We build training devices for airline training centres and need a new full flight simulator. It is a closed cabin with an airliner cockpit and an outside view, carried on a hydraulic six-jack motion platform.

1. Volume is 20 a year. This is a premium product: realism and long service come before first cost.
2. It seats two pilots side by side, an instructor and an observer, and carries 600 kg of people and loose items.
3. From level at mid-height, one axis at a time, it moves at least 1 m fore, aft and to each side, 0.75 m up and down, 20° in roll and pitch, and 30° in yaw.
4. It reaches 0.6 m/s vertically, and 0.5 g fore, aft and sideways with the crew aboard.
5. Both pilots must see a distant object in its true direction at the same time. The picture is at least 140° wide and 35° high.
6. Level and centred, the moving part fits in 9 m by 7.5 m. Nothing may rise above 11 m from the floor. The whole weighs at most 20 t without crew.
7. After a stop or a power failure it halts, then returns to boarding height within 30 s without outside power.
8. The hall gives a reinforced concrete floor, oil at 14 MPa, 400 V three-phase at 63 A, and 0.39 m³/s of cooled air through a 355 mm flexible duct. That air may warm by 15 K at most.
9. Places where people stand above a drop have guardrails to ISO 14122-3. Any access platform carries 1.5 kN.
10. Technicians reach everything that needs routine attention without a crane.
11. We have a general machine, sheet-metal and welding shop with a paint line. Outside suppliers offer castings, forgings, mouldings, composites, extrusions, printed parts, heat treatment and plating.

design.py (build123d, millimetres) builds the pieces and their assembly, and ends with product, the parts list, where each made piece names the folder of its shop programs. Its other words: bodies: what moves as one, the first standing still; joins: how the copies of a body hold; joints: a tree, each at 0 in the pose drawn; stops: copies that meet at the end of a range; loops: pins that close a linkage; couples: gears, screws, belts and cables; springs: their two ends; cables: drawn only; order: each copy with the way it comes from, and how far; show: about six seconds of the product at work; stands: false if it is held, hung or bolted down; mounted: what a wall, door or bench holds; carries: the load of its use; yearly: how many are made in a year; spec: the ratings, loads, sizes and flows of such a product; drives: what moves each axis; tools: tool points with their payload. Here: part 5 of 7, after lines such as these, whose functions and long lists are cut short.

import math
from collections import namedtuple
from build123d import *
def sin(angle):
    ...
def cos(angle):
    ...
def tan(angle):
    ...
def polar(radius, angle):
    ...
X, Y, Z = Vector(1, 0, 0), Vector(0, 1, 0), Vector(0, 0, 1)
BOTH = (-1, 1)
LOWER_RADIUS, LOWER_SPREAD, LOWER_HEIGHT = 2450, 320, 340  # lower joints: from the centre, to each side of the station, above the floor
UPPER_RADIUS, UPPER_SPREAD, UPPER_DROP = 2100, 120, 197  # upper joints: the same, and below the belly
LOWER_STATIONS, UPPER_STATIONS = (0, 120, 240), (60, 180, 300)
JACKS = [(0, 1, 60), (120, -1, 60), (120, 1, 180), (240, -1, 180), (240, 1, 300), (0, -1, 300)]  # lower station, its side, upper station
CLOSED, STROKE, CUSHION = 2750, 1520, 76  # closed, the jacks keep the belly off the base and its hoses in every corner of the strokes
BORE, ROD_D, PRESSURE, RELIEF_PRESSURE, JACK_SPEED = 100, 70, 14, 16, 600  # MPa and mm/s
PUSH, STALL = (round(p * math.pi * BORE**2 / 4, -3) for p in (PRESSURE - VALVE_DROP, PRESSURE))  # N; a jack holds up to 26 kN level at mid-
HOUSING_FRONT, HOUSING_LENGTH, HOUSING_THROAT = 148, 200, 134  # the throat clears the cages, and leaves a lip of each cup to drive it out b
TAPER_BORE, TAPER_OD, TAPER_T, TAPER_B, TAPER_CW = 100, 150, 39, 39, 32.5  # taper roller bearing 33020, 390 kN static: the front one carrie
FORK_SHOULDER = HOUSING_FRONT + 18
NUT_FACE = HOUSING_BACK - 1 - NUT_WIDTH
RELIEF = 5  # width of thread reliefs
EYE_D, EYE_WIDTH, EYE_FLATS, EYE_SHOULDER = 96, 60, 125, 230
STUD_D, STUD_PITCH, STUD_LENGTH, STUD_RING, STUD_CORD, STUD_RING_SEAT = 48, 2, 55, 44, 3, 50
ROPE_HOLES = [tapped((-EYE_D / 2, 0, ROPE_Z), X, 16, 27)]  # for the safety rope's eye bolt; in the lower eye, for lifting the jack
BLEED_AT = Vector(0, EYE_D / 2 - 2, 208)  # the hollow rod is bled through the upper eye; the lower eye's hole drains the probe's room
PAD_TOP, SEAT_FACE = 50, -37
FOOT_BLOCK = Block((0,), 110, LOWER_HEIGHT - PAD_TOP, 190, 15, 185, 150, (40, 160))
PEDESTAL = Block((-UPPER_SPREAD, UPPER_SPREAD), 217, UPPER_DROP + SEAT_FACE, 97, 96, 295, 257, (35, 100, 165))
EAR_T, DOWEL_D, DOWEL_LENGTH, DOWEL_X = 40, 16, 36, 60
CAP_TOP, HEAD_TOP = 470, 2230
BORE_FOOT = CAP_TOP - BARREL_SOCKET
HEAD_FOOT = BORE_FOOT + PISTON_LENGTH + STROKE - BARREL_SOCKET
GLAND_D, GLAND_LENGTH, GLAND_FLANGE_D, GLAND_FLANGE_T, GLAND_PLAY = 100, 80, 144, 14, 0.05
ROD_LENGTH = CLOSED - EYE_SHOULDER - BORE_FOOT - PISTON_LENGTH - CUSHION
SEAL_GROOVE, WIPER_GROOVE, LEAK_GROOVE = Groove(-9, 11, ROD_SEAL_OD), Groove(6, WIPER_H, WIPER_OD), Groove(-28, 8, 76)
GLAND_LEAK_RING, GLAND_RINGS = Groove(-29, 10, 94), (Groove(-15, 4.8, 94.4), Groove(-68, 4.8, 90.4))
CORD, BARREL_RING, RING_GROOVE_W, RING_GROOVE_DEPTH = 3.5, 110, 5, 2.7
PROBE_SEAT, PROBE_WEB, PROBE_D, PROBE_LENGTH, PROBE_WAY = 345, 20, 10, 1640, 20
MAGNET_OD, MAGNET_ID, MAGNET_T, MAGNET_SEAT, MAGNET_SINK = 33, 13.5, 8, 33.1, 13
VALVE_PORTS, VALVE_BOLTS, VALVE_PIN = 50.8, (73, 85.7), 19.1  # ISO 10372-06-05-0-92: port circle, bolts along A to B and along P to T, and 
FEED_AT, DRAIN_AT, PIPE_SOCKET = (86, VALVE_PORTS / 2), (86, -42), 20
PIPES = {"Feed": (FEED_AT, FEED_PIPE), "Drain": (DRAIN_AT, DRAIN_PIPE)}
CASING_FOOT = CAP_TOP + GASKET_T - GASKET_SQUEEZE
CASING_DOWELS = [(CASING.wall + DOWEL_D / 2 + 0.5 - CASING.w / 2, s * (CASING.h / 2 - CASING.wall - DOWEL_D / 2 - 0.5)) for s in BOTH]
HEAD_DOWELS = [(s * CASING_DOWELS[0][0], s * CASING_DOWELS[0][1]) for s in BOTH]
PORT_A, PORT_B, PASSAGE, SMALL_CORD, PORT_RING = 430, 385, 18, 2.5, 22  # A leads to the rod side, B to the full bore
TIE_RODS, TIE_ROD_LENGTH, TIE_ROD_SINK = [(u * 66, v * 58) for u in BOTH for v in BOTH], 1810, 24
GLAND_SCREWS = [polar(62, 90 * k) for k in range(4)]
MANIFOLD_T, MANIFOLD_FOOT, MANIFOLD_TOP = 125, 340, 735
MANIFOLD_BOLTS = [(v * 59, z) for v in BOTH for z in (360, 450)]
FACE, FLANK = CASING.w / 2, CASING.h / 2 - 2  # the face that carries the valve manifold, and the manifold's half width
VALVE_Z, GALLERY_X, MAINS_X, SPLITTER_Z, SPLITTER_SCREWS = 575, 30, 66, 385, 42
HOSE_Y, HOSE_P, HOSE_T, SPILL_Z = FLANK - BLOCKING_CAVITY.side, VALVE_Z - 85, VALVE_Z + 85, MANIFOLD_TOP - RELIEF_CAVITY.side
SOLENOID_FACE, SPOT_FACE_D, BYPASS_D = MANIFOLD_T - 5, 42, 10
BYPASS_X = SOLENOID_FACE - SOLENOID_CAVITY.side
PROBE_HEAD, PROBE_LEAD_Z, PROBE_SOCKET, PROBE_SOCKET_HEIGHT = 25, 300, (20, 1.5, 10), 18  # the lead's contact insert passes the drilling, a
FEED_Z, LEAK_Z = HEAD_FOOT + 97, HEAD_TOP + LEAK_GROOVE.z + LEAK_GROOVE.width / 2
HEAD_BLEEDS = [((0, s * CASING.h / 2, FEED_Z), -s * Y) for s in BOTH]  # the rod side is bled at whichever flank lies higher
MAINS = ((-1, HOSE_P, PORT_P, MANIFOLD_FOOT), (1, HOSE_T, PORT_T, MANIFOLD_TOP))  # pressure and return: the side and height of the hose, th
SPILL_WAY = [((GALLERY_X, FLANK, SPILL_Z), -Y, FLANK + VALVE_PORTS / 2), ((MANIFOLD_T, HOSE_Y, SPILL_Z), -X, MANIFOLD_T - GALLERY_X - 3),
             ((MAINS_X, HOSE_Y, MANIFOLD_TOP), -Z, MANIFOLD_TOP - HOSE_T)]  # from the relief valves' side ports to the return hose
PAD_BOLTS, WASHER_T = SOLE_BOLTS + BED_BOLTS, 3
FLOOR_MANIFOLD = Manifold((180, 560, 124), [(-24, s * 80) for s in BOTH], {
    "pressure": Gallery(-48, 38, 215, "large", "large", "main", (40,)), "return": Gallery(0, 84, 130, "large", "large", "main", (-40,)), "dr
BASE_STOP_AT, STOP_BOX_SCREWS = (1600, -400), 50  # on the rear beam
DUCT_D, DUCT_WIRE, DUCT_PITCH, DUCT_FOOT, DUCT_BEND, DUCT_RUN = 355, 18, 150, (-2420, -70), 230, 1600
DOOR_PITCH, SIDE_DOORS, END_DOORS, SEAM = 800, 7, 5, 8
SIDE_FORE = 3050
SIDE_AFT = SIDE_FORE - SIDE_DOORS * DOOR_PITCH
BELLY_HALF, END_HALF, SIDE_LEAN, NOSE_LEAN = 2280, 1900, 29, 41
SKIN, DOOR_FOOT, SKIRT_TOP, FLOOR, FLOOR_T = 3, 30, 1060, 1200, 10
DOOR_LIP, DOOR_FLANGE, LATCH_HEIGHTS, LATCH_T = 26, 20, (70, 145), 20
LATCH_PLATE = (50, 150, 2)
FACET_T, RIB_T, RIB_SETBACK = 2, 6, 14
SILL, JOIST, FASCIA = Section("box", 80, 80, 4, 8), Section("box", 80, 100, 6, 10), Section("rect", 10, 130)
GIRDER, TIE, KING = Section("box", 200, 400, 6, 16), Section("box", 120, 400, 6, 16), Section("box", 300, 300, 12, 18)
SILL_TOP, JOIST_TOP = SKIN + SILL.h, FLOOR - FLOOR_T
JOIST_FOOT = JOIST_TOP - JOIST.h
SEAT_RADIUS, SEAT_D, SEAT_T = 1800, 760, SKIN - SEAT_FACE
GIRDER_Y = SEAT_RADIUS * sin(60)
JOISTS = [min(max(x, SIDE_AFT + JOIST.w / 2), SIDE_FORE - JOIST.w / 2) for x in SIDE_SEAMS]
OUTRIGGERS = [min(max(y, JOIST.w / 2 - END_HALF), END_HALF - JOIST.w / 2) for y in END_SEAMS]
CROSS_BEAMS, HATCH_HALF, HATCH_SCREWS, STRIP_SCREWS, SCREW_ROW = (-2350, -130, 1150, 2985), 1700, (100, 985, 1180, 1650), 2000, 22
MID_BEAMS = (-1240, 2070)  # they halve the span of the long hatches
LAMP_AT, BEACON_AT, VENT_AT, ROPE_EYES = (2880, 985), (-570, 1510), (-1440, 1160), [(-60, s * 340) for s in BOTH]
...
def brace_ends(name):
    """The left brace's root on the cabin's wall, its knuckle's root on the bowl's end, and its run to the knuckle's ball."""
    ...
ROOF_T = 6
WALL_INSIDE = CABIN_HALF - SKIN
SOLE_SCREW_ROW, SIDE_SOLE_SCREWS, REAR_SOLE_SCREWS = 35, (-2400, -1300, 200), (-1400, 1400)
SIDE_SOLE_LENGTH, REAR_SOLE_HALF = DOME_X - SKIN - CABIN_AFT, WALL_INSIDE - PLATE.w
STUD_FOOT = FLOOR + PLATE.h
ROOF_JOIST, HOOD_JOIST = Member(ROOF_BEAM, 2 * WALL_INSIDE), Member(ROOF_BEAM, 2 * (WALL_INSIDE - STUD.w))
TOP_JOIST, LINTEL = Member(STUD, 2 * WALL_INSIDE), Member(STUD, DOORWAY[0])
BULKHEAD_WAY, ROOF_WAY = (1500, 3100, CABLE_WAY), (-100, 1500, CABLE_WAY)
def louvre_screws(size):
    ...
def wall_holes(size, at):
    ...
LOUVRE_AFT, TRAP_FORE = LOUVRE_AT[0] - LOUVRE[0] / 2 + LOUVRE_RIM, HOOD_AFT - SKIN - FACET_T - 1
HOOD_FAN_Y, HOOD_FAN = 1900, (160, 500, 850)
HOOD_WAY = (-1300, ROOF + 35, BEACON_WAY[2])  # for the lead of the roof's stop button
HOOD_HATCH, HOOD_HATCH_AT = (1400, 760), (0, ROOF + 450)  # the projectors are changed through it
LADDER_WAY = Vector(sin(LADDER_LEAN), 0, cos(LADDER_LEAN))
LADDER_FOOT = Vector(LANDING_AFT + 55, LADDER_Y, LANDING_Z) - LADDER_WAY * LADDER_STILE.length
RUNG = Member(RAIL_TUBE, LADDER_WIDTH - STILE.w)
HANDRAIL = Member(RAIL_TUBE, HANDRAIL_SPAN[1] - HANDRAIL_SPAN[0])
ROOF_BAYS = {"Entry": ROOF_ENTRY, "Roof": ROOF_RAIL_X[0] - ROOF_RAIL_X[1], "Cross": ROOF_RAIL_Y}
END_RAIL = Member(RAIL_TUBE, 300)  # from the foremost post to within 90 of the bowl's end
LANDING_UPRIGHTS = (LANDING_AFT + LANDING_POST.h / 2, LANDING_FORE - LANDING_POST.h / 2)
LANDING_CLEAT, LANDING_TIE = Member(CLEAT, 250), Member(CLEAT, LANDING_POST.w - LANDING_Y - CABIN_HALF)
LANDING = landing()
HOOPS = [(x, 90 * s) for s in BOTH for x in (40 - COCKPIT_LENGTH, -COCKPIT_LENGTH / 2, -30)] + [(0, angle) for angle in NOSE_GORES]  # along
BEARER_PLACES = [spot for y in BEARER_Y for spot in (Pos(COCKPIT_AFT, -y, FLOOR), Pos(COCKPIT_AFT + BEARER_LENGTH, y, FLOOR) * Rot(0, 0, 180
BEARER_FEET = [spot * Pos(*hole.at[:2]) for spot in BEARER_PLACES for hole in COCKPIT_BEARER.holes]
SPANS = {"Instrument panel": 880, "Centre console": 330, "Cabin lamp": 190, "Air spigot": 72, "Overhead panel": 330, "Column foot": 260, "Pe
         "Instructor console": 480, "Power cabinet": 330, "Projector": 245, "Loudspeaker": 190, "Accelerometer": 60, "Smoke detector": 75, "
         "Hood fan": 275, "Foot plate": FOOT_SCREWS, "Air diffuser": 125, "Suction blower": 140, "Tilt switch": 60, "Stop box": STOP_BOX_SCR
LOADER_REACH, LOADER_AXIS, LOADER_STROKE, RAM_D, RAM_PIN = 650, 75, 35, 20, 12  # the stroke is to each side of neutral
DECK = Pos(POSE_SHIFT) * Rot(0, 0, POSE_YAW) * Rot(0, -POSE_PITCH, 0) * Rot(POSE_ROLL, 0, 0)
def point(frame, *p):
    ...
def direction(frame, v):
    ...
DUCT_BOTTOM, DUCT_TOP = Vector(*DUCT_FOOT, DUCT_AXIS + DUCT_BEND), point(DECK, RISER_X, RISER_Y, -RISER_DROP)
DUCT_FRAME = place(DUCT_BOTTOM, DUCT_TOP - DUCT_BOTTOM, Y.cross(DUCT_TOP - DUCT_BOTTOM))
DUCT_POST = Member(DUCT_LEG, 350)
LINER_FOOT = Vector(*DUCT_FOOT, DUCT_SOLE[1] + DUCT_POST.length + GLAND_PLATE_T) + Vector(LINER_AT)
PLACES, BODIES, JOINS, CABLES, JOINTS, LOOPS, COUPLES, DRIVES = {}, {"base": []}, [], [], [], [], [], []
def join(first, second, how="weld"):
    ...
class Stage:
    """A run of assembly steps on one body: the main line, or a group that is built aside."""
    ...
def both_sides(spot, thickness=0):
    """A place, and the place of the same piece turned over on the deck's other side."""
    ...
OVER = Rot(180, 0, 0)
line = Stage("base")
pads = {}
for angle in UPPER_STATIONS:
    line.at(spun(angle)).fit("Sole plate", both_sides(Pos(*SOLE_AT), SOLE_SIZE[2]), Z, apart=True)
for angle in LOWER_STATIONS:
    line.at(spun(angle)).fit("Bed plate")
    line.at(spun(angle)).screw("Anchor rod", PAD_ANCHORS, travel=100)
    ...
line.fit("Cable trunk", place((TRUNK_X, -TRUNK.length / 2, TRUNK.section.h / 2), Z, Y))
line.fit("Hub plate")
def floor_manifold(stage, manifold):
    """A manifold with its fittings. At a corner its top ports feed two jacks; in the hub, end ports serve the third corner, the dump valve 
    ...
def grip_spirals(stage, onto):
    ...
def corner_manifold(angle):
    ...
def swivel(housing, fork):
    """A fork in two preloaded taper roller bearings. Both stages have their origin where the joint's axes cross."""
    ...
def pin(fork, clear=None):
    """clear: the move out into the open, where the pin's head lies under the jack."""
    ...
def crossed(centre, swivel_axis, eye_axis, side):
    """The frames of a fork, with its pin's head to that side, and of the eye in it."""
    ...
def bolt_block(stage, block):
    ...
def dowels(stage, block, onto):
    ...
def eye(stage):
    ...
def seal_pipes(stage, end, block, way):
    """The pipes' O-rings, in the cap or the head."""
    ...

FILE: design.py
def jack(n, frame, eye_frame, length):
    """One servo jack, built and tested aside. The lower eye's shoulder is faced at fitting, until it is tight with its pin square to the valves."""
    barrel = Stage(f"barrel {n}", frame)
    cap = barrel.fit("End cap")
    barrel.fit("Dowel", [Pos(x, y, CAP_TOP - DOWEL_LENGTH / 2) for x, y in CASING_DOWELS], travel=30, onto=cap, how="press", apart=True)
    seal_pipes(barrel, "cap", cap, Z)
    barrel.fit("Barrel ring", Pos(0, 0, BARREL_GROOVES["cap"] + RING_GROOVE_DEPTH / 2), travel=40)
    tube = barrel.fit("Barrel", Pos(0, 0, BORE_FOOT), Z, 40)
    for name, (at, _) in PIPES.items():
        barrel.fit(f"{name} pipe", Pos(*at, CAP_TOP - PIPE_SOCKET), Z, 40)
    barrel.screw("Tie rod", TIE_RODS, CAP_TOP - TIE_ROD_SINK)
    barrel.fit("Position probe", Pos(0, 0, PROBE_SEAT), -Z, PROBE_LENGTH + 130)
    barrel.fit("Probe socket", place((FACE, 0, PROBE_LEAD_Z), X, Z), travel=25)
    eye(barrel)

    rod = Stage(f"rod {n}", frame * Pos(0, 0, BORE_FOOT + length - CLOSED))
    piston = rod.fit("Piston")
    rod.fit("Piston facing", Location(), Z, PISTON_SHOULDER + STUD_LENGTH, piston, "glue")
    rod.fit("Stud ring", Pos(0, 0, PISTON_SHOULDER + RELIEF / 2), Z, STUD_LENGTH + 5, piston, "press")
    rod.fit("Probe guide", Pos(0, 0, GUIDE_FOOT), -Z, 50)
    rod.fit("Magnet spacer", Pos(0, 0, MAGNET_T - CUSHION), -Z, 20, piston, "glue")
    rod.fit("Probe magnet", Pos(0, 0, -CUSHION), -Z, 20, piston, "glue")
    rod.fit("Rod", Pos(0, 0, PISTON_SHOULDER), travel=60)
    rod.fit("Rod liner", Pos(0, 0, PISTON_SHOULDER + STUD_LENGTH), travel=ROD_LENGTH)
    barrel.bring(f"piston and rod {n}", rod, Z, STROKE + 200)

    barrel.fit("Casing gasket", Pos(0, 0, CAP_TOP), Z, length)
    barrel.fit("Jack casing", place((0, 0, CASING_FOOT), Y, Z), Z, length)
    barrel.fit("Barrel ring", Pos(0, 0, BARREL_GROOVES["head"] + RING_GROOVE_DEPTH / 2), travel=STROKE)
    head = Stage(barrel.body, frame)
    head_block = head.fit("Jack head")
    head.fit("Dowel", [Pos(x, y, HEAD_FOOT - DOWEL_LENGTH / 2) for x, y in HEAD_DOWELS], -Z, 30, head_block, "press", apart=True)
    seal_pipes(head, "head", head_block, -Z)
    barrel.bring(f"head {n}", head, Z, STROKE)
    barrel.screw("Tie washer", TIE_RODS, HEAD_TOP)
    barrel.screw("Tie nut", TIE_RODS, HEAD_TOP + WASHER_T)
    gland = Stage(barrel.body, frame * Pos(0, 0, HEAD_TOP))
    bush = gland.fit("Gland")
    gland.fit("Rod seal", Pos(0, 0, SEAL_GROOVE.z + SEAL_GROOVE.width) * OVER, Z, 30, bush, "press")
    gland.fit("Wiper", Pos(0, 0, WIPER_GROOVE.z), Z, 20, bush, "press")
    for piece, groove in zip(("Gland ring", "Gland nose ring"), GLAND_RINGS):
        gland.fit(piece, Pos(0, 0, groove.z + groove.width / 2), -Z, GLAND_LENGTH, bush, "press")
    barrel.bring(f"gland {n}", gland, Z, STROKE)
    barrel.screw("Gland screw", GLAND_SCREWS, HEAD_TOP + GLAND_FLANGE_T)
    barrel.fit("Medium plug", place((FACE, FEED_AT[1], FEED_Z), X, Z), travel=25)
    barrel.fit("Small plug", [place((FACE, DRAIN_AT[1], LEAK_Z), X, Z), Pos(*DRAIN_AT, HEAD_TOP)], travel=25)
    barrel.fit("Bleed plug", [place(at, -along) for at, along in HEAD_BLEEDS], travel=20)
    rod_end = Stage(rod.body, eye_frame)
    rod_end.fit("Stud ring", Pos(0, 0, EYE_SHOULDER + RELIEF / 2), Z, STUD_LENGTH + 5, eye(rod_end), "press")
    rod_end.fit("Rope eye", place(ROPE_HOLES[0].at, -X, Z), travel=40)
    rod_end.fit("Bleed plug", place(BLEED_AT, Y), travel=20)
    barrel.bring(f"rod end {n}", rod_end, Z, STUD_LENGTH + 10)

    block = barrel.at(Pos(FACE, 0, 0))
    block.fit("Port ring", [place((0.95, s * VALVE_PORTS / 2, z), X, Z) for s, z in ((-1, PORT_B), (1, PORT_A))], travel=20, apart=True)
    block.fit("Drain ring", place((0.95, DRAIN_AT[1], PORT_A), X, Z), travel=20)
    block.fit("Valve manifold", way=X)
    outer = block.at(place((MANIFOLD_T, 0, 0), X, -Z))
    outer.screw("Manifold screw", [(-z, y) for y, z in MANIFOLD_BOLTS], travel=140)
    block.fit("Medium plug", [*[place((MAINS_X, 0, end), s * Z) for s, _, _, end in MAINS], *[Plane(origin=at, z_dir=-along).location for at, along, _ in SPILL_WAY]], travel=25)
    block.fit("Small plug", [place((BYPASS_X, -s * FLANK, z), -s * Y) for s, z, _, _ in MAINS], travel=25)
    block.fit("Blocking valve", [place((MAINS_X, s * FLANK, z), s * Y) for s, z, _, _ in MAINS], travel=70)
    outer.fit("Hose end", [Pos(-z, s * HOSE_Y) for s, z, _, _ in MAINS], travel=25)
    for piece, (s, z, _, _) in zip(("Homing valve", "Abort valve"), MAINS):
        block.fit(piece, place((SOLENOID_FACE, -s * VALVE_PORTS / 2, z), X, Z), travel=60)
    outer.fit("Servo valve", Pos(-VALVE_Z, 0))
    outer.screw("Valve screw", [(u * VALVE_BOLTS[1] / 2 - VALVE_Z, v * VALVE_BOLTS[0] / 2) for u in BOTH for v in BOTH], VALVE_LUG, 70)
    outer.fit("Signal splitter", Pos(-SPLITTER_Z, 0))
    outer.screw("Fixing screw", [(-SPLITTER_Z, s * SPLITTER_SCREWS) for s in BOTH], FOOT_T)
    outer.fit("Drain hose end", Pos(-PORT_A, DRAIN_AT[1]), travel=25)
    block.fit("Relief valve", [Pos(GALLERY_X, s * VALVE_PORTS / 2, MANIFOLD_TOP) for s in BOTH], travel=75)
    block.fit("Pressure transducer", [Pos(GALLERY_X, s * VALVE_PORTS / 2, MANIFOLD_FOOT) * OVER for s in BOTH], travel=25, apart=True)
    # rated and peak are the push. A jack pulls 56 kN, against 40 in the worst corner of the strokes; its relief valves open at 126 kN of push and 64 of pull.
    # It has its full speed up to 62 kN
    DRIVES.append({"joint": f"jack {n}.slide", "by": [*tube, *piston], "rated": PUSH, "peak": STALL, "speed": JACK_SPEED, "brake": False})
    return barrel


# ---- Foot blocks and jacks
Leg = namedtuple("Leg", "n station side upper lower_fork barrel upper_fork eye length")
LEGS = []
for n, (station, s, upper) in enumerate(JACKS, 1):
    low, high = point(spun(station), LOWER_RADIUS, s * LOWER_SPREAD, LOWER_HEIGHT), point(DECK * spun(upper), UPPER_RADIUS, -s * UPPER_SPREAD, -UPPER_DROP)
    up = (high - low).normalized()
    LEGS.append(Leg(n, station, s, upper, *crossed(low, direction(spun(station), X), up, s), *crossed(high, direction(DECK * spun(upper), -X), -up, -s), (high - low).length))
for leg in LEGS:
    centre = line.at(place(leg.barrel.position, direction(spun(leg.station), X), direction(spun(leg.station), Y)))
    foot = centre.at(Pos(0, 0, HOUSING_FRONT))
    dowels(foot, FOOT_BLOCK, pads[leg.station])
    block = foot.fit("Foot block", way=Y)
    bolt_block(foot, FOOT_BLOCK)
    swivel((block, centre), line.at(leg.lower_fork, f"lower fork {leg.n}"))
for angle in LOWER_STATIONS:
    floor_manifold(corner_manifold(angle), FLOOR_MANIFOLD)
for leg in LEGS:
    line.bring(f"jack {leg.n}", jack(leg.n, leg.barrel, leg.eye, leg.length), direction(leg.barrel, Z), 200)
    pin(line.at(leg.lower_fork, f"lower fork {leg.n}"), direction(spun(leg.station), Y * leg.side * 600))


def pedestal_frame(angle):
    return DECK * spun(angle) * place((UPPER_RADIUS - HOUSING_FRONT, 0, -UPPER_DROP), -X, Y)


# ---- Pedestals: each is pinned to its two jacks, and waits on a prop for the deck
for angle in UPPER_STATIONS:
    group, pair = Stage("deck"), [leg for leg in LEGS if leg.upper == angle]
    block = group.fit("Pedestal", pedestal_frame(angle))
    for leg in pair:
        swivel((block, group.at(pedestal_frame(angle) * Pos(-leg.side * UPPER_SPREAD, 0, -HOUSING_FRONT))), group.at(leg.upper_fork, f"upper fork {leg.n}"))
    line.bring(f"pedestal {angle}", group, direction(pedestal_frame(angle), Z), 200)
    for leg in pair:
        pin(line.at(leg.upper_fork, f"upper fork {leg.n}"))

# ---- Deck frame, welded in a jig
jig = Stage("deck", DECK)
seats, kings, caps = {}, {}, {}
for angle in UPPER_STATIONS:
    seats[angle] = jig.at(spun(angle)).fit("Seat plate", Pos(SEAT_RADIUS, 0, SEAT_FACE))
    kings[angle] = jig.at(spun(angle)).fit("King post", place((SEAT_RADIUS, 0, SKIN), X, Z), Z, onto=seats[angle])
frame_earth = jig.earth(spun(180) * Pos(SEAT_RADIUS, 0, SKIN) * Pos(FRAME_EARTH) * spun(-90))
for angle in UPPER_STATIONS:
    jig.at(spun(angle)).fit("Tie beam", Pos(TIE_START) * spun(150), Z, KING_POST.length, kings[angle] + kings[(angle + 120) % 360])
for angle in UPPER_STATIONS:
    caps[angle] = jig.at(spun(angle)).fit("King cap", Pos(SEAT_RADIUS, 0, SKIN + KING_POST.length), onto=kings[angle])
cross_beams = jig.fit("Cross beam", [place((x, -CROSS_HALF, SKIN + SILL.h / 2), Z, Y) for x in CROSS_BEAMS[:2]], -Z)
cross_beams += jig.fit("Cross beam", [place((x, -CROSS_HALF, SKIN + SILL.h / 2), Z, Y) for x in CROSS_BEAMS[2:]], X)
cross_beams += jig.fit("Cross beam", [place((x, -CROSS_HALF, SKIN + SILL.h / 2), Z, Y) for x in MID_BEAMS], -Z)
join(cross_beams[2:3], seats[60] + seats[300])


def ring(kind, outline, members, offset, z):
    """The eight mitred lengths round an outline, each welded to the next."""
    lengths = {}
    for edge, sides in EDGES.items():
        along = heading(outline, sides[0])
        start = outline[sides[0]] + (along.cross(Z) - along * tan(members[edge].start)) * offset
        for k, spot in zip(sides, both_sides(place((start.X, start.Y, z), Z, along))):
            lengths[k] = jig.fit(f"{edge} {kind}", spot, heading(outline, k).cross(Z))
    for k in range(8):
        join(lengths[k], lengths[(k + 1) % 8])
    return lengths


sills = ring("sill", BELLY, SILLS, -SILL.w / 2, SKIN + SILL.h / 2)
join(cross_beams, sills[0] + sills[4])
girders = [jig.fit("Main girder", Pos(SIDE_AFT, s * GIRDER_Y, JOIST_FOOT - GIRDER.h / 2), onto=caps[angle])[0] for s, angle in ((-1, 300), (1, 60))]
cross_girder = jig.fit("Cross girder", place((-SEAT_RADIUS, -CROSS_GIRDER.length / 2, JOIST_FOOT - GIRDER.h / 2), Z, Y), travel=GIRDER.h + 20, onto=girders + caps[180])
joists = jig.fit("Floor joist", [place((x, -RIM_HALF, JOIST_FOOT + JOIST.h / 2), Z, Y) for x in JOISTS], onto=girders, apart=True)
join(cross_girder, joists[1:2])
outriggers = {2: jig.fit("Nose outrigger", [Pos(SIDE_FORE, y, JOIST_FOOT + JOIST.h / 2) for y in OUTRIGGERS], onto=joists[-1:], apart=True),
              6: jig.fit("Tail outrigger", [place((SIDE_AFT, -y, JOIST_FOOT + JOIST.h / 2), Z, -X) for y in OUTRIGGERS], onto=joists[:1], apart=True),
              0: joists, 4: joists[::-1]}
SKIRTS = {0: ("Side", "Side", SIDE_DOORS, SIDE_LEAN), 2: ("Nose", "Nose", END_DOORS, NOSE_LEAN), 4: ("Side", "Side", SIDE_DOORS, SIDE_LEAN), 6: ("Tail", "Side", END_DOORS, SIDE_LEAN)}  # doors, ribs, count, lean


def across_edge(k, share, thickness):
    """The place of an upright plate that stands square to a side of the belly, so far along it."""
    along, length = heading(BELLY, k), (BELLY[k + 1] - BELLY[k]).length
    return place(BELLY[k] + along * (min(max(length * share, JOIST.w / 2), length - JOIST.w / 2) + thickness / 2) - Z * SKIN, -along, along.cross(Z))


for k, (_, kind, count, _) in SKIRTS.items():
    outward = heading(BELLY, k).cross(Z)
    ribs = jig.fit(f"{kind} rib", [across_edge(k, i / count, RIB_T) for i in range(count + 1)], outward, 1100, sills[k], apart=True)
    for one, beam in zip(ribs, outriggers[k]):
        join([one], [beam])
    jig.fit(f"{kind} keeper", [across_edge(k, (i + 0.5) / count, LATCH_T) for i in range(count)], outward, 100, sills[k], apart=True)
fascias = ring("fascia", RIM, FASCIAS, FASCIA.w / 2, FLOOR - FASCIA.h / 2)
for k, beams in outriggers.items():
    join(fascias[k], beams)
facets = {}
for edge in ("Bow", "Stern"):
    for k, spot in zip(EDGES[edge], both_sides(facet_plane(EDGES[edge][0]).location, FACET_T)):
        facets[k] = jig.fit(f"{edge} facet", spot, heading(BELLY, k).cross(Z), onto=sills[k] + fascias[k])
riser = jig.fit("Air riser", place((RISER_X, RISER_Y, -RISER_DROP), X, Z), -Z, 250, sills[6])
riser_top = jig.at(Pos(RISER_X, RISER_Y, RISER_TOP))
grip_spirals(riser_top, riser)

# ---- Belly, skirt doors and floor
under = jig.at(OVER)


def screw_from_below(places, mirrored=True, through=0):
    under.screw("Panel screw", [(x, s * y) for x, y in places for s in (BOTH if mirrored else (-1,))], through)


for piece, bay in HATCHES.items():
    for s, spot in zip((1, -1), both_sides(Location(), SKIN)):
        jig.panel(piece, spot, -Z, "Clinch nut", [Pos(hole.at[0], s * hole.at[1], SKIN) for hole in hatch_holes(*bay)])
for k in range(len(CROSS_BEAMS) - 1):
    screw_from_below(hatch_screws(k))
jig.fit("Belly strip", both_sides(Location(), SKIN), -Z, apart=True)
screw_from_below(STRIP_SCREW_PLACES)
for piece, screws in (("Nose belly", NOSE_BELLY_SCREWS), ("Tail belly", TAIL_BELLY_SCREWS)):
    jig.fit(piece, way=-Z, travel=RISER_DROP + 50)
    screw_from_below(screws, mirrored=False)
for piece, ((x, y), span) in BELLY_FITTINGS.items():
    under.fit(piece, [Pos(x, s * y) for s in BOTH], apart=True)
    screw_from_below([(x, y + s * span) for s in BOTH], through=LUG_T)
for angle in UPPER_STATIONS:
    dowels(Stage("deck", pedestal_frame(angle), jig.steps), PEDESTAL, seats[angle])
    jig.at(spun(angle) * Pos(SEAT_RADIUS, 0, SEAT_FACE) * OVER).screw("Rope eye", ROPE_EYES)
for k, (kind, _, count, lean) in SKIRTS.items():
    foot, along = corners(DOOR_FOOT), heading(BELLY, k)
    doors = [place(foot[k] + (foot[k + 1] - foot[k]) * (i + 0.5) / count, Z * sin(lean) - along.cross(Z) * cos(lean), -along) for i in range(count)]
    jig.fit(f"{kind} door", doors, -Z, 60, apart=True)
    latches = [door * Pos(0, 0, -LATCH_PLATE[2]) for door in doors]
    jig.fit("Latch plate", [latch * Pos(0, (LATCH_HEIGHTS[0] - DOOR_FOOT) / cos(lean)) for latch in latches], -Z, 30, apart=True)
    jig.fit("Door fastener", [latch * Pos(0, (z - DOOR_FOOT) / cos(lean)) * OVER for latch in latches for z in LATCH_HEIGHTS], travel=30, apart=True)
service_panel = jig.at(facet_plane(1).location * Pos(*SERVICE_AT, FACET_T))
service_panel.fit("Service panel", onto=facets[1], how="glue")
aft_floor = Stage("deck", DECK * Pos(0, 0, JOIST_TOP))
aft_floor.fit("Aft floor")
distributor = aft_floor.at(Pos(DISTRIBUTOR_AT))
distributor.fit("Air distributor", way=-Z)
distributor.at(OVER).screw("Fixing screw", DISTRIBUTOR_SCREWS, FOOT_T, 25)
TAPS["floor"] += [(DISTRIBUTOR_AT[0] + x, DISTRIBUTOR_AT[1] + y) for x, y in DISTRIBUTOR_SCREWS]
jig.panel("Tail floor", Pos(0, 0, JOIST_TOP), Z, "Cable bush", [Pos(*FLOOR_WAYS["cables"][:2], FLOOR)])
jig.bring("aft floor with distributor", aft_floor, Z, DISTRIBUTOR[2] + 100)
for piece in ("Mid floor", "Fore floor", "Nose floor"):
    jig.fit(piece, Pos(0, 0, JOIST_TOP))
for k in range(len(FLOOR_ENDS) - 1):
    jig.screw("Floor screw", floor_screws(k), FLOOR)

deck = line.at(DECK, "deck")
deck.bring("deck", jig, Z, 400)
for angle in UPPER_STATIONS:
    bolt_block(line.at(pedestal_frame(angle), "deck"), PEDESTAL)


def screw_down(spots, where="floor", reach=None):
    """Screws through feet at these places, and the tapped holes for them."""
    TAPS[where] += [(spot.position.X, spot.position.Y) for spot in spots]
    deck.fit("Panel screw" if "roof" in where else "Fixing screw", [spot * Pos(0, 0, FOOT_T) for spot in spots], travel=25 if reach is None else 200, apart=True, reach=reach)


LEVELS = {"floor": Pos(0, 0, FLOOR), "cockpit floor": Pos(0, 0, COCKPIT_FLOOR), "roof": Pos(0, 0, ROOF), "cockpit roof": Pos(0, 0, COCKPIT_TOP) * OVER}


def install(piece, where, *spots, level=None, reach=None, moving=()):
    """Stands units at (x, y, heading) and screws them down. moving: the pieces that come with a unit, each with its body."""
    places = [Pos(x, y) * spun(angle) * (level or LEVELS[where]) for x, y, angle in spots]
    copies = deck.fit(piece, places, travel=200, apart=True, reach=reach)
    for part, body in moving:
        copies += Stage(body, DECK).fit(part, places)
        deck.steps[-1]["put"].append(copies[-1])
    screw_down([spot * Pos(0, s * SPANS[piece]) for spot in places for s in BOTH], where, reach)
    return copies


SEATS = {}  # each seat's place, its track and itself


def seat_on_track(name, spot):
    copies = deck.fit("Seat track", spot, travel=200) + Stage(name, DECK).fit("Crew seat", spot)
    deck.steps[-1]["put"] = copies
    deck.at(spot).screw("Fixing screw", TRACK_SCREWS, FOOT_T, 25)
    SEATS[name] = spot, copies


# ---- Cockpit, racks and the instructor's station
CABINET_AT, CONSOLE_AT, SPEAKER_AT, BLOWER_AT, SMOKE_AT, TILT_AT = (-2370, 800), (-1000, 700), (600, 1450), (250, 1900), (-1000, 0), (-2000, 1280)
STOP_AT, ROOF_STOP_AT, CABIN_LAMPS, COCKPIT_LAMP = (-600, 260), (-420, HOOD_WAY[0]), [(-2150, 350), (-1000, -500)], (0, 0)
CABIN_SEATS = {"instructor seat": (CONSOLE_AT[0], CONSOLE_AT[1] - 770, 90), "observer seat": (-1750, -900, 0)}  # with the first slid back, the aisle is 520 wide or more
loaders = {axis: install("Control loader", "floor", (x - LOADER_REACH, y, 0), moving=[("Loader ram", f"{axis} ram")]) for axis, (x, y) in LEVERS.items()}
install("Accelerometer", "floor", (*ACCELEROMETER_AT, 0))
bearers = deck.fit("Cockpit bearer", BEARER_PLACES, apart=True)
screw_down(BEARER_FEET)
cockpit_floor = deck.panel("Cockpit floor", Pos(COCKPIT_X, 0, COCKPIT_FLOOR - FLOOR_T), Z, "Cable bush", [Pos(*COCKPIT_WAY, COCKPIT_FLOOR)], onto=bearers)
install("Air diffuser", "cockpit floor", *[(x, y, 0) for x, y in DIFFUSERS])
for seat, y in PILOTS.items():
    install("Column foot", "cockpit floor", (COLUMN_X, y, 0), moving=[("Control column", f"{seat} pitch lever"), ("Roll lever", f"{seat} roll lever"), ("Control wheel", f"{seat} wheel")])
    install("Pedal foot", "cockpit floor", (PEDAL_X, y, 0), moving=[("Right pedal", f"{seat} rudder lever"), ("Left pedal", f"{seat} second pedal")])
install("Centre console", "cockpit floor", (CENTRE_CONSOLE_X, 0, 90))
pilots_stop = deck.at(Pos(CENTRE_CONSOLE_X - CONSOLE_STOP, 0, COCKPIT_FLOOR + CENTRE_CONSOLE[2]))
pilots_stop.fit("Stop box")
pilots_stop.screw("Panel screw", [(0, s * STOP_BOX_SCREWS) for s in BOTH], FOOT_T)
install("Instrument panel", "cockpit floor", (1400, 0, 0))
for seat, y in PILOTS.items():
    well = deck.at(Pos(PILOT_X, y, COCKPIT_FLOOR))
    TAPS["cockpit floor"] += [(PILOT_X + u, y + v) for u, v in SEAT_HATCH_SCREWS]
    well.fit("Seat hatch")
    well.screw("Hatch screw", SEAT_HATCH_SCREWS, FLOOR_T)
    seat_on_track(f"{seat} seat", Pos(PILOT_X, y, COCKPIT_FLOOR + FLOOR_T))
nose = deck.at(Pos(COCKPIT_X, 0))
hoops = {}
for x, angle in HOOPS:
    hoops.setdefault(angle, []).extend(nose.fit("Cockpit hoop", Pos(x, 0) * spun(angle) * place((HOOP_R, 0, COCKPIT_FLOOR - FLOOR_T), Z, -X), onto=cockpit_floor))
shell = []
for s, x in ((-1, COCKPIT_AFT), (1, COCKPIT_X)):
    shell += deck.fit("Cockpit side", place((x, s * COCKPIT_R, COCKPIT_FLOOR), -s * Y, Z), s * Y, 700, cockpit_floor + hoops[90 * s])
for angle in NOSE_GORES:
    shell += nose.at(spun(angle)).fit("Cockpit gore", way=X, travel=700, onto=cockpit_floor + hoops[angle])
cockpit_roof = nose.fit("Cockpit roof", Pos(0, 0, COCKPIT_TOP), onto=shell)
screen_posts = deck.fit("Screen post", [place((x, s * 400, COCKPIT_TOP + ROOF_T), X, Z) for x in (DOME_X + 50, DOME_X + 680) for s in BOTH], Z, onto=cockpit_roof, apart=True)
screen_deck = deck.fit("Screen deck", Pos(DOME_X, 0, SCREEN_FOOT - RING_T), onto=screen_posts)
install("Overhead panel", "cockpit roof", (850, 0, 180), reach=X * -3000)
install("Cabin lamp", "cockpit roof", (*COCKPIT_LAMP, 0), reach=X * -3000)
install("Air spigot", "floor", *[(x, y, 0) for x, y in RACK_INLETS])
for s in BOTH:
    install("Interface rack", "floor", *[(x, s * RACK_Y, -90 * s) for x in RACK_X])
    install("Loudspeaker", "floor", (SPEAKER_AT[0], s * SPEAKER_AT[1], -90 * s), reach=Y * s * CABIN_HALF)
install("Suction blower", "floor", *[(BLOWER_AT[0], s * BLOWER_AT[1], 0) for s in BOTH])
for name, (x, y, angle) in CABIN_SEATS.items():
    spot = Pos(x, y, FLOOR) * spun(angle)
    TAPS["floor"] += [tuple(point(spot, u, v))[:2] for u, v in TRACK_SCREWS]
    seat_on_track(name, spot)
install("Instructor console", "floor", (*CONSOLE_AT, -90))
install("Stop button", "floor", (*STOP_AT, 0))
install("Tilt switch", "floor", (*TILT_AT, 0))
install("Power cabinet", "floor", (*CABINET_AT, 0))
TAPS["floor"].append(FLOOR_EARTH)
floor_earth = deck.earth(Pos(*FLOOR_EARTH, FLOOR) * spun(-90))

# ---- Cabin: a welded frame with stitch-welded skins
sole_places = both_sides(Pos(CABIN_AFT, PLATE.w / 2 - WALL_INSIDE, FLOOR + PLATE.h / 2))
soles = dict(zip(BOTH, deck.fit("Side sole", sole_places, Z, apart=True)))
rear_sole = deck.fit("Rear sole", place((CABIN_AFT + PLATE.w / 2, -REAR_SOLE_HALF, FLOOR + PLATE.h / 2), Z, Y))
screw_down([Pos(x, s * (WALL_INSIDE - PLATE.w / 2 - SOLE_SCREW_ROW), FLOOR) for x in SIDE_SOLE_SCREWS for s in BOTH] + [Pos(CABIN_AFT + PLATE.w / 2 + SOLE_SCREW_ROW, y, FLOOR) for y in REAR_SOLE_SCREWS])


def stud(piece, x, y, sole):
    return deck.fit(piece, place((x, y, STUD_FOOT), X, Z), Z, onto=sole)


def joist(piece, stock, x, top, onto):
    return deck.fit(piece, place((x, -stock.length / 2, top - stock.section.h / 2), Z, Y), -X, onto=onto)


studs = {(x, s): stud("Cabin stud" if x in CABIN_STUDS else "Hood stud", x, s * STUD_Y, [soles[s]]) for x in CABIN_STUDS + HOOD_STUDS for s in BOTH}
jambs = {s: stud("Cabin stud", CABIN_STUDS[0], s * (DOORWAY[0] + STUD.w) / 2, rear_sole) for s in BOTH}
lintel = joist("Lintel", LINTEL, CABIN_STUDS[0], STUD_FOOT + DOORWAY[1] + STUD.h, jambs[-1] + jambs[1])
roof_joists = [joist("Roof joist", ROOF_JOIST, x, ROOF - ROOF_T, studs[x, -1] + studs[x, 1]) for x in CABIN_STUDS]
join(roof_joists[0], jambs[-1] + jambs[1])
hood_joists = [joist("Hood joist", HOOD_JOIST, x, ROOF - ROOF_T, studs[x, -1] + studs[x, 1]) for x in HOOD_STUDS]
deck.fit("Screen hanger", [place((HOOD_STUDS[1], s * (SCREEN_DECK_R - 100), SCREEN_FOOT), X, Z) for s in BOTH], -X, onto=screen_deck + hood_joists[1], apart=True)
purlins = {}  # one under each line of the roof's posts
for piece, aft, fore, ends in (("Fore purlin", CABIN_STUDS[1], HOOD_AFT, roof_joists[1] + hood_joists[0]), ("Aft purlin", *CABIN_STUDS, roof_joists[0] + roof_joists[1])):
    for y in sorted({y for x, y in ROOF_POSTS if aft < x < fore}):
        purlins[piece, y] = deck.fit(piece, Pos(aft + STUD.w / 2, y, ROOF - ROOF_T - PURLIN.h / 2), travel=PURLIN.h + 20, onto=ends)
deck.fit("Aft roof", Pos(0, 0, ROOF - ROOF_T), onto=roof_joists[0] + roof_joists[1])
fore_roof = deck.fit("Fore roof", Pos(0, 0, ROOF - ROOF_T), Z, HOOD_TOP - ROOF, roof_joists[1] + hood_joists[0] + hood_joists[1])
top_joists = [joist("Top joist", TOP_JOIST, x, HOOD_TOP - SKIN, studs[x, -1] + studs[x, 1]) for x in HOOD_STUDS]
PROJECTORS = [(300 - 70 * abs(k), 600 * k, 30 * k) for k in (-1, 0, 1)]  # each lights a third of the screen
install("Projector", "roof", *PROJECTORS)
install("Smoke detector", "roof", (*SMOKE_AT, 0), level=Pos(0, 0, ROOF - ROOF_T) * OVER, reach=Y * -RAIL_Y)
for x, y in CABIN_LAMPS:
    install("Cabin lamp", "roof", (x, y, 90), level=Pos(0, 0, ROOF - ROOF_T) * OVER, reach=Y * -RAIL_Y)

for s, spot in zip((1, -1), both_sides(place((HOOD_AFT - SKIN, 0, 0), X, Y), SKIN)):
    nuts = [place((HOOD_AFT, s * hole.at[0], hole.at[1]), X, Y) for hole in wall_holes(BULKHEAD_HATCH, BULKHEAD_HATCH_AT)]
    bulkhead = deck.panel("Bulkhead", spot, -X, "Clinch nut", nuts, 20, studs[HOOD_STUDS[0], s] + hood_joists[0], Y * s * CABIN_HALF)
    deck.fit("Cable bush", place((HOOD_AFT - SKIN, s * BULKHEAD_WAY[0], BULKHEAD_WAY[1]), -X, Y), travel=30, onto=bulkhead, how="press")
    way_in = deck.at(place((HOOD_AFT - SKIN, s * BULKHEAD_HATCH_AT[0], BULKHEAD_HATCH_AT[1]), -X, -Y))
    way_in.fit("Bulkhead hatch", travel=20, reach=X * -s * CABIN_HALF)
    way_in.screw("Panel screw", louvre_screws(BULKHEAD_HATCH), SKIN, reach=X * -s * CABIN_HALF)
deck.fit("Cable bush", Pos(*ROOF_WAY[:2], ROOF), travel=30, onto=fore_roof, how="press", reach=-X * 600)
hatch_nuts = [place((HOOD_AFT, *hole.at[:2]), X, Y) for hole in wall_holes(HOOD_HATCH, HOOD_HATCH_AT)]
hood_back = deck.panel("Hood back", place((HOOD_AFT - SKIN, 0, 0), X, Y), -X, "Clinch nut", hatch_nuts, onto=top_joists[0] + studs[HOOD_STUDS[0], -1] + studs[HOOD_STUDS[0], 1])
deck.fit("Grommet", place((HOOD_AFT - SKIN, *HOOD_WAY[:2]), -X, Y), travel=20, onto=hood_back, how="snap")
hood_front = deck.fit("Hood front", place((DOME_X - SKIN, 0, 0), X, Y), onto=top_joists[1] + studs[HOOD_STUDS[1], -1] + studs[HOOD_STUDS[1], 1])
deck.fit("Hood top", Pos(0, 0, HOOD_TOP - SKIN), onto=top_joists[0] + top_joists[1])
hood_hatch = deck.at(place((HOOD_AFT - SKIN, *HOOD_HATCH_AT), -X, -Y))
hood_hatch.fit("Hood hatch")
hood_hatch.screw("Panel screw", louvre_screws(HOOD_HATCH), SKIN)
install("Hood fan", "roof", (HOOD_AFT - SKIN - HOOD_FAN[0] / 2 - 1, -HOOD_FAN_Y, 0))
install("Stop box", "roof", (*ROOF_STOP_AT, 0))
for s, spot in zip((1, -1), both_sides(place((CABIN_AFT - SKIN, 0, 0), X, Y), SKIN)):
    deck.fit("Rear wall", spot, -X, onto=jambs[s] + studs[CABIN_STUDS[0], s] + roof_joists[0])
deck.fit("Cabin door", place((CABIN_AFT, 0, STUD_FOOT), -X, -Y), onto=jambs[-1] + jambs[1] + lintel, how="glue")  # bedded in sealant and held by its own frame screws
fore_walls, hood_sides = {}, {}
for s, spot in zip(BOTH, both_sides(place((0, -WALL_INSIDE, 0), -Y), SKIN)):
    aft_nuts, fore_nuts = ([place((hole.at[0], s * WALL_INSIDE, hole.at[1]), -s * Y) for hole in wall_holes(*grille)] for grille in ((SMALL_LOUVRE, SMALL_LOUVRE_AT), (LOUVRE, LOUVRE_AT)))
    aft_trap, fore_trap = (place((x, s * (WALL_INSIDE - TRAP_DEPTH), z), s * Y, -s * X) for x, z in (SMALL_LOUVRE_AT, ((LOUVRE_AFT + TRAP_FORE) / 2, LOUVRE_AT[1])))
    deck.panel("Aft wall", spot, s * Y, "Clinch nut", aft_nuts, onto=studs[CABIN_STUDS[0], s] + studs[CABIN_STUDS[1], s], linings=[("Small light trap", aft_trap)])
    fore_walls[s] = deck.panel("Fore wall", spot, s * Y, "Clinch nut", fore_nuts, onto=[studs[x, s][0] for x in (CABIN_STUDS[1], *HOOD_STUDS)],
                               linings=[("Light trap", fore_trap), ("Louvre blank", both_sides(place((0, FACET_T - WALL_INSIDE, 0), -Y), FACET_T)[s > 0])])
    hood_sides[s] = deck.fit("Hood side", spot, s * Y, onto=fore_walls[s] + [studs[x, s][0] for x in HOOD_STUDS])
    for piece, size, (x, z) in (("Louvre", LOUVRE, LOUVRE_AT), ("Small louvre", SMALL_LOUVRE, SMALL_LOUVRE_AT)):
        grille = deck.at(place((x, s * CABIN_HALF, z), s * Y, -s * X))
        grille.fit(piece)
        grille.screw("Panel screw", louvre_screws(size), LUG_T)


def upright(band, z):
    return spun(band.angle / 2) * place((band.radius, 0, z), -X, -Y)


# ---- Display: plinth and bowl
dome = deck.at(Pos(DOME_X, 0))
segments = [dome.at(spun(angle)) for angle in GORES]
lower_rings, upper_rings, bowl = [], [], []
for angle, segment in zip(GORES, segments):
    foot = segment.fit("Plinth foot", Pos(0, 0, FLOOR))
    screw_down([Pos(DOME_X, 0) * spun(angle) * Pos(x, y, FLOOR) for x, y in PLINTH_SCREWS])
    plinth = segment.fit("Plinth", upright(PLINTH, FLOOR + FOOT_T), X, onto=foot)
    lower_rings += segment.fit("Lower mirror ring", Pos(0, 0, DOME_FOOT - RING_T), onto=plinth)
for segment, lower in zip(segments, lower_rings):
    bowl += segment.fit("Bowl gore", way=X, travel=300, onto=[lower])
for segment, lower, shell_gore in zip(segments, lower_rings, bowl):
    ribs = segment.fit("Mirror rib", [spun(angle) * place((0, SKIN / 2, 0), -Y) for angle in MIRROR_RIBS], Z, DOME_TOP - DOME_FOOT, [lower, shell_gore], apart=True)
    upper_rings += segment.fit("Upper mirror ring", Pos(0, 0, DOME_TOP - RING_T), onto=[shell_gore, *ribs])
for angle in STAYS:
    x, y = polar(STAY_FOOT_R, angle)
    foot = install("Foot plate", "floor", (DOME_X + x, y, angle))
    stays = dome.at(spun(angle))
    lean = STAY_RUN.cross(Z).normalized()
    for knuckle, stay in zip((place(KNUCKLE_ROOT, KNUCKLE_NORMAL, Z.cross(KNUCKLE_NORMAL)), spun(-2 * STAY_SPREAD) * place(KNUCKLE_ROOT, KNUCKLE_NORMAL, Z.cross(KNUCKLE_NORMAL))), both_sides(place(STAY_ROOT, -lean, STAY_RUN))):
        stays.fit("Stay knuckle", knuckle, X + Z * 0.6, 60, stays.fit("Stay", stay, X, onto=foot) + [bowl[min(range(len(GORES)), key=lambda k: abs(GORES[k] - angle - math.degrees(math.atan2(knuckle.position.Y, knuckle.position.X))))]])
end_plane = Pos(DOME_X, 0) * spun(DOME_END) * place((0, 0, 0), -Y)
rail_foot = Vector(*polar(1, FILM_RAIL_FOOT))
rail_places = [side * place(rail_foot * FILM_RAIL_R + Y * MIRROR_Z + Z * FILM_RAIL_W, -rail_foot, Z.cross(rail_foot)) for side in both_sides(end_plane, FILM_RAIL_W)]
cheeks = both_sides(place(CHEEK_ROOT, CHEEK_RUN.cross(Z), CHEEK_RUN), SKIN)
for i, (s, k) in enumerate(((1, -1), (-1, 0))):
    film_rail = deck.fit("Film rail", rail_places[i], Vector(*polar(1, s * (DOME_END + 90))), FILM_RAIL_W + 20, reach=Z * DOME_TOP)
    end = deck.fit("Bowl end", both_sides(end_plane * Pos(0, 0, -SKIN), SKIN)[i], Vector(*polar(1, s * DOME_END)), 1200, [bowl[k], lower_rings[k], upper_rings[k], *film_rail])
    deck.fit("Bowl tie", both_sides(Pos(BOWL_TIE_AT))[i], Vector(*polar(1, s * (45 + DOME_END / 2))), 150, end + hood_joists[1], reach=Z * 1500)
    deck.fit("Cheek", cheeks[i], Z, ROOF - FLOOR, end + fore_walls[s] + hood_sides[s])
    for name in BRACES:
        root, knuckle, run = brace_ends(name)
        ball = deck.fit("Stay knuckle", place((knuckle.X, s * knuckle.Y, knuckle.Z), (BOWL_END_NORMAL.X, s * BOWL_END_NORMAL.Y, 0), Z), onto=end)
        deck.fit(f"{name} brace", both_sides(place(root, Y.cross(run), run))[i], -X, 300, ball + (hood_sides if root.Z > HOOD_SEAM else fore_walls)[s])
CLEAT_PLACE = place((-CLEAT_SCREW, 0, -CLEAT_BAR.w / 2), Y)
dome.fit("Screen cleat", [spot * CLEAT_PLACE for spot in FOOT_SPOTS], Z, onto=screen_deck, apart=True)
for s, spot in zip((1, -1), both_sides(spun(SCREEN_CLEATS[-1]) * place((0, CLEAT_BAR.h / 2 + RING_T, 0), -Y), RING_T)):
    outward = Vector(*polar(1, s * SCREEN_CLEATS[-1]))
    stile = dome.fit("Screen stile", spot, outward, 500, screen_deck, reach=Z * DOME_TOP)
    dome.fit("Screen cleat", [end * CLEAT_PLACE for end in END_SPOTS[s]], outward, 200, stile, apart=True, reach=Z * DOME_TOP)
for segment, upper in zip(segments, upper_rings):
    segment.fit("Roof cleat", [spun(angle) * place((LID_R, 0, DOME_TOP), Y, Z) for angle in LID_BEARINGS], Z, onto=[upper], apart=True)
dome.fit("Crown ledge", place((CLEAT.w / 2, -LEDGE_LENGTH / 2, CROWN_Z - CLEAT.h / 2), Z, Y), X, onto=hood_front)
cover_at = dome_point(0, NOSE_COVER_HEIGHT)
dome.fit("Nose cover", place(cover_at, cover_at - Z * DOME_Z, Y), onto=bowl[1:3], how="glue")  # the opening behind it is left out

# ---- Landing, ladder and guardrails
landing_tray = deck.panel("Landing", Pos(0, 0, LANDING_Z), -Y, "Clinch nut", [Pos(*hole.at[:2], LANDING_Z + LANDING_T) for hole in LANDING.holes], onto=fore_walls[-1])
feet = install("Foot plate", "floor", *[(LADDER_FOOT.X, LADDER_Y + s * LADDER_WIDTH / 2, 90) for s in BOTH])
ladder = deck.at(place(LADDER_FOOT, Y, LADDER_WAY))
stiles = [ladder.fit("Ladder stile", Pos(0, 0, s * LADDER_WIDTH / 2), -Z, 500, [foot, *landing_tray])[0] for s, foot in zip((1, -1), feet[::-1])]
ladder.fit("Rung", [place(((k + 1) * RUNG_PITCH / cos(LADDER_LEAN), 0, -RUNG.length / 2), X, Z) for k in range(RUNGS)], -Y, onto=stiles, apart=True)
outer_face = -(LADDER_WIDTH + STILE.w) / 2
arms = ladder.fit("Handrail arm", [place((x, 0, outer_face), -Z, -Y) for x in HANDRAIL_ARMS], onto=stiles[1:], apart=True)
rail = ladder.at(Pos(HANDRAIL_SPAN[0], -HANDRAIL_OFFSET, outer_face - HANDRAIL_OUT))
handrail = rail.fit("Handrail", way=-Y, onto=arms)
upright_y = LANDING_Y - LANDING_POST.w / 2
uprights = deck.fit("Landing upright", [place((x, upright_y, LANDING_Z), X, Z) for x in LANDING_UPRIGHTS], -Y, onto=landing_tray, apart=True)
deck.fit("Landing bar", [Pos(LANDING_UPRIGHTS[0] + LANDING_POST.h / 2, upright_y, z) for z in LANDING_BARS], -Y, onto=uprights, apart=True)
deck.fit("Landing cleat", place((LANDING_FORE + CLEAT.w / 2, -CABIN_HALF - CLEAT.w / 2, LANDING_Z + 60), X, Z), X, onto=landing_tray + hood_sides[-1])
deck.fit("Landing cleat", place((LANDING_FORE - LANDING_T - CLEAT.w / 2, LANDING_Y + LANDING_T + CLEAT.w / 2, LANDING_Z + 60), X, Z), Z, LANDING_KICK, landing_tray)
deck.fit("Landing cleat", Pos(LANDING_AFT + LANDING_POST.h - LANDING_CLEAT.length, LANDING_Y - LANDING_POST.w - CLEAT.w / 2, HANDRAIL_CLEAT_Z), X, LANDING_CLEAT.length, uprights[:1] + handrail)
deck.fit("Landing tie", place((LANDING_FORE + CLEAT.w / 2, LANDING_Y - LANDING_POST.w, LANDING_BARS[1]), Z, Y), X, onto=uprights[1:] + hood_sides[-1])
for s in BOTH:
    deck.fit("Grommet", place((BEACON_WAY[0], s * CABIN_HALF, BEACON_WAY[1]), s * Y), travel=20, onto=fore_walls[s], how="snap")
beacon = deck.at(Pos(*LANDING_BEACON, LANDING_Z) * OVER)
beacon.fit("Warning beacon", travel=30, reach=Vector(900, 900))
beacon.screw("Panel screw", [(0, s * BEACON_SCREWS) for s in BOTH], LUG_T)
rail.fit("Rail plug", [place((0, 0, 0), -X, Z), place((HANDRAIL.length, 0, 0), X, Z)], travel=25, onto=handrail, how="press")


def guardrail(post, foot, level, posts, beams, rails):
    """Posts at (x, y), welded to the beams under the floor, with two rails from each to the next."""
    copies = [deck.fit(post, place((x, y, foot), X, Z), Z, onto=[beam]) for (x, y), beam in zip(posts, beams)]
    for k, piece in enumerate(rails):
        start, run = Vector(*posts[k], level), Vector(*posts[k + 1]) - Vector(*posts[k])
        inward = Y * math.copysign(1, -start.Y)
        leaves, arrives = -X if run.X else inward, inward if run.Y else -X
        run -= (leaves + arrives) * RAIL_POST.w / 2
        deck.fit(piece, [place(start + leaves * RAIL_POST.w / 2 + Z * z, Z * math.copysign(1, run.Y), run) for z in RAIL_HEIGHTS], Z.cross(run).normalized() * inward.Y, 100, copies[k] + copies[k + 1], apart=True)
    for z in RAIL_HEIGHTS:
        stub = deck.at(Pos(*posts[0], level + z) * Pos(RAIL_POST.w / 2, 0))
        stub.fit("Rail plug", place((END_RAIL.length, 0, 0), X, Z), travel=25, onto=stub.fit("End rail", way=Y * math.copysign(1, posts[0][1]), travel=500, onto=copies[0]), how="press")
    for (x, y), copy in zip(posts, copies):
        deck.fit("Post plug", Pos(x, y, level + POST_HEIGHT), travel=25, onto=copy, how="press")
    return copies[-1]


gate_posts = []
for s in BOTH:
    beams = [joists[JOISTS.index(x)] if x in JOISTS else outriggers[6][OUTRIGGERS.index(-s * y)] for x, y in DECK_POSTS]
    gate_posts += guardrail("Guard post", JOIST_TOP, FLOOR, [(x, s * y) for x, y in DECK_POSTS], beams, ("Side rail", "Aft rail", "Stern rail", "Tail rail"))
deck.fit("Boarding gate", Pos(RAIL_TAIL, 0, FLOOR), -X, onto=gate_posts)
roof_posts = [deck.fit("Roof post", place((x, y, ROOF - ROOF_T), X, Z), Z, onto=purlins["Fore purlin" if x > WALL_SEAM else "Aft purlin", y]) for x, y in ROOF_POSTS]
for k, bay in enumerate([*ROOF_BAYS, *reversed(ROOF_BAYS)]):
    run = (Vector(*ROOF_POSTS[k + 1]) - Vector(*ROOF_POSTS[k])).normalized()
    span = deck.at(place(Vector(*ROOF_POSTS[k], ROOF) + run * RAIL_POST.w / 2, Z, run))
    span.fit(f"{bay} toe plate", Pos(0, 0, TOE_GAP + TOE_PLATE.h / 2), travel=POST_HEIGHT, onto=roof_posts[k] + roof_posts[k + 1])
    span.fit(f"{bay} rail", [Pos(0, 0, z) for z in ROOF_RAIL_HEIGHTS], travel=POST_HEIGHT, onto=roof_posts[k] + roof_posts[k + 1], apart=True)
for (x, y), post in zip(ROOF_POSTS, roof_posts):
    deck.fit("Post plug", Pos(x, y, ROOF + POST_HEIGHT), travel=25, onto=post, how="press")

# ---- Mirror and screen go in when all welding, dressing and painting is done. The lid is welded and painted aside, and only screwed on
dome.fit("Mirror film", travel=DOME_TOP)
for segment in segments:
    for piece, screws, z in (("Lower film clamp", LOWER_CLAMP_SCREWS, DOME_FOOT + FILM_T), ("Upper film clamp", UPPER_CLAMP_SCREWS, DOME_TOP + FILM_T)):
        segment.fit(piece, Pos(0, 0, z))
        segment.screw("Fixing screw", screws, z + CLAMP_T)
screen = Stage("deck", dome.frame)
screen_centre = screen.fit("Screen centre")
for s, piece in ((1, "Left screen wing"), (-1, "Right screen wing")):
    screen.fit(piece, way=s * Y, onto=screen_centre, how="glue")
dome.bring("screen", screen, Z / 20 - X, 220, Z * DOME_TOP)
for piece, depth in (("Screen washer", SCREEN_T), ("Fixing screw", SCREEN_T + SCREEN_WASHER_T)):
    dome.fit(piece, [spot * Pos(0, 0, depth) for spot in SCREEN_SPOTS], travel=100, reach=Z * DOME_TOP)
lid = Stage("deck", dome.frame)
crown, roof = lid.fit("Roof crown", Pos(0, 0, CROWN_Z)), []
for angle in GORES:
    roof += lid.at(spun(angle)).fit("Roof gore", way=X, travel=300, onto=crown + roof[-1:])
for panel, spot in zip((roof[-1], roof[0]), both_sides(Pos(-DOME_X, 0) * WEDGE_PLANE.location, SKIN)):
    lid.fit("Roof wedge", spot, Z, onto=[panel])
dome.bring("lid", lid, Z, 1500)
for piece, lift in (("Lid washer", 0), ("Hatch screw", SCREEN_WASHER_T)):
    dome.fit(piece, [spun(angle) * spot * Pos(0, 0, lift) for angle in GORES for spot in LID_SPOTS], travel=40)
dome.screw("Hatch screw", CROWN_SCREWS, CROWN_Z + RING_T)

# ---- Air duct
deck.fit("Duct cuff", Pos(RISER_X, RISER_Y, -RISER_DROP), -Z, 200, riser, "clamp")
duct_leg = line.at(Pos(DUCT_FOOT) * Pos(DUCT_LEG_AT))
duct_mouth = line.at(Pos(*DUCT_FOOT, DUCT_SOLE[1] + DUCT_POST.length))


def lay_duct(hose, wire, spot):
    """The hose and its wire are sold as one."""
    copies = line.fit(hose, spot, -X, 500) + Stage("base").fit(wire, spot)
    line.steps[-1]["put"] = copies
    return copies


duct_foot = duct_leg.fit("Duct foot")
lay_duct("Floor duct", "Floor duct wire", Pos(DUCT_BOTTOM))
grip_spirals(duct_mouth, duct_leg.fit("Duct post", place(Z * DUCT_SOLE[1], X, Z), Z, DUCT_BOTTOM.Z, duct_foot))
STRETCHED = dict.fromkeys(line.fit("Air liner", Pos(LINER_FOOT), Y, 500), LINER_FOOT)
STRETCHED |= dict.fromkeys(line.fit("Spiral cables", DUCT_FRAME, -X, 500) + lay_duct("Air duct", "Duct coil", DUCT_FRAME), DUCT_BOTTOM)

# ================================================================ Joints

# The hinges have no range of their own, since the six strokes limit them. From level at mid-stroke the lower swivel and pin
# go up to 43 and 35 degrees, the upper swivel 50, and the upper pin 36 inward and 43 outward
for leg in LEGS:
    n, low, high = leg.n, leg.barrel.position, leg.eye.position
    JOINTS += [
        {"name": f"lower swivel {n}", "type": "hinge", "on": "base", "moves": f"lower fork {n}", "at": low, "axis": direction(leg.lower_fork, Z)},
        {"name": f"lower pin {n}", "type": "hinge", "on": f"lower fork {n}", "moves": f"barrel {n}", "at": low, "axis": direction(leg.barrel, Y)},
        {"name": f"jack {n}", "type": "turn-slide", "on": f"barrel {n}", "moves": f"rod {n}", "at": point(leg.barrel, 0, 0, HEAD_TOP - GLAND_LENGTH / 2), "axis": direction(leg.barrel, Z),
         "range": [CLOSED - leg.length, CLOSED + STROKE - leg.length]},
        {"name": f"upper pin {n}", "type": "hinge", "on": f"rod {n}", "moves": f"upper fork {n}", "at": high, "axis": direction(leg.eye, Y)},
    ]
    if n == 1:
        JOINTS.append({"name": "upper swivel 1", "type": "hinge", "on": "upper fork 1", "moves": "deck", "at": high, "axis": direction(leg.upper_fork, Z)})
    else:  # the fork's two bearings close this leg's loop
        LOOPS += [{"between": [f"upper fork {n}", "deck"], "at": point(leg.upper_fork, 0, 0, z), "axis": direction(leg.upper_fork, Z)} for z in (FORK_SHOULDER + TAPER_T / 2, NUT_FACE - TAPER_T / 2)]
STOPS = [{"joint": f"jack {leg.n}.slide", "at": CLOSED + out - leg.length, "between": [f"Piston-{leg.n}", f"{end}-{leg.n}"]} for leg in LEGS for out, end in ((0, "End cap"), (STROKE, "Jack head"))]


def control_joint(name, kind, on, at, axis, **more):
    JOINTS.append({"name": name, "type": kind, "on": on, "moves": name, "at": point(DECK, *at), "axis": direction(DECK, axis), **more})
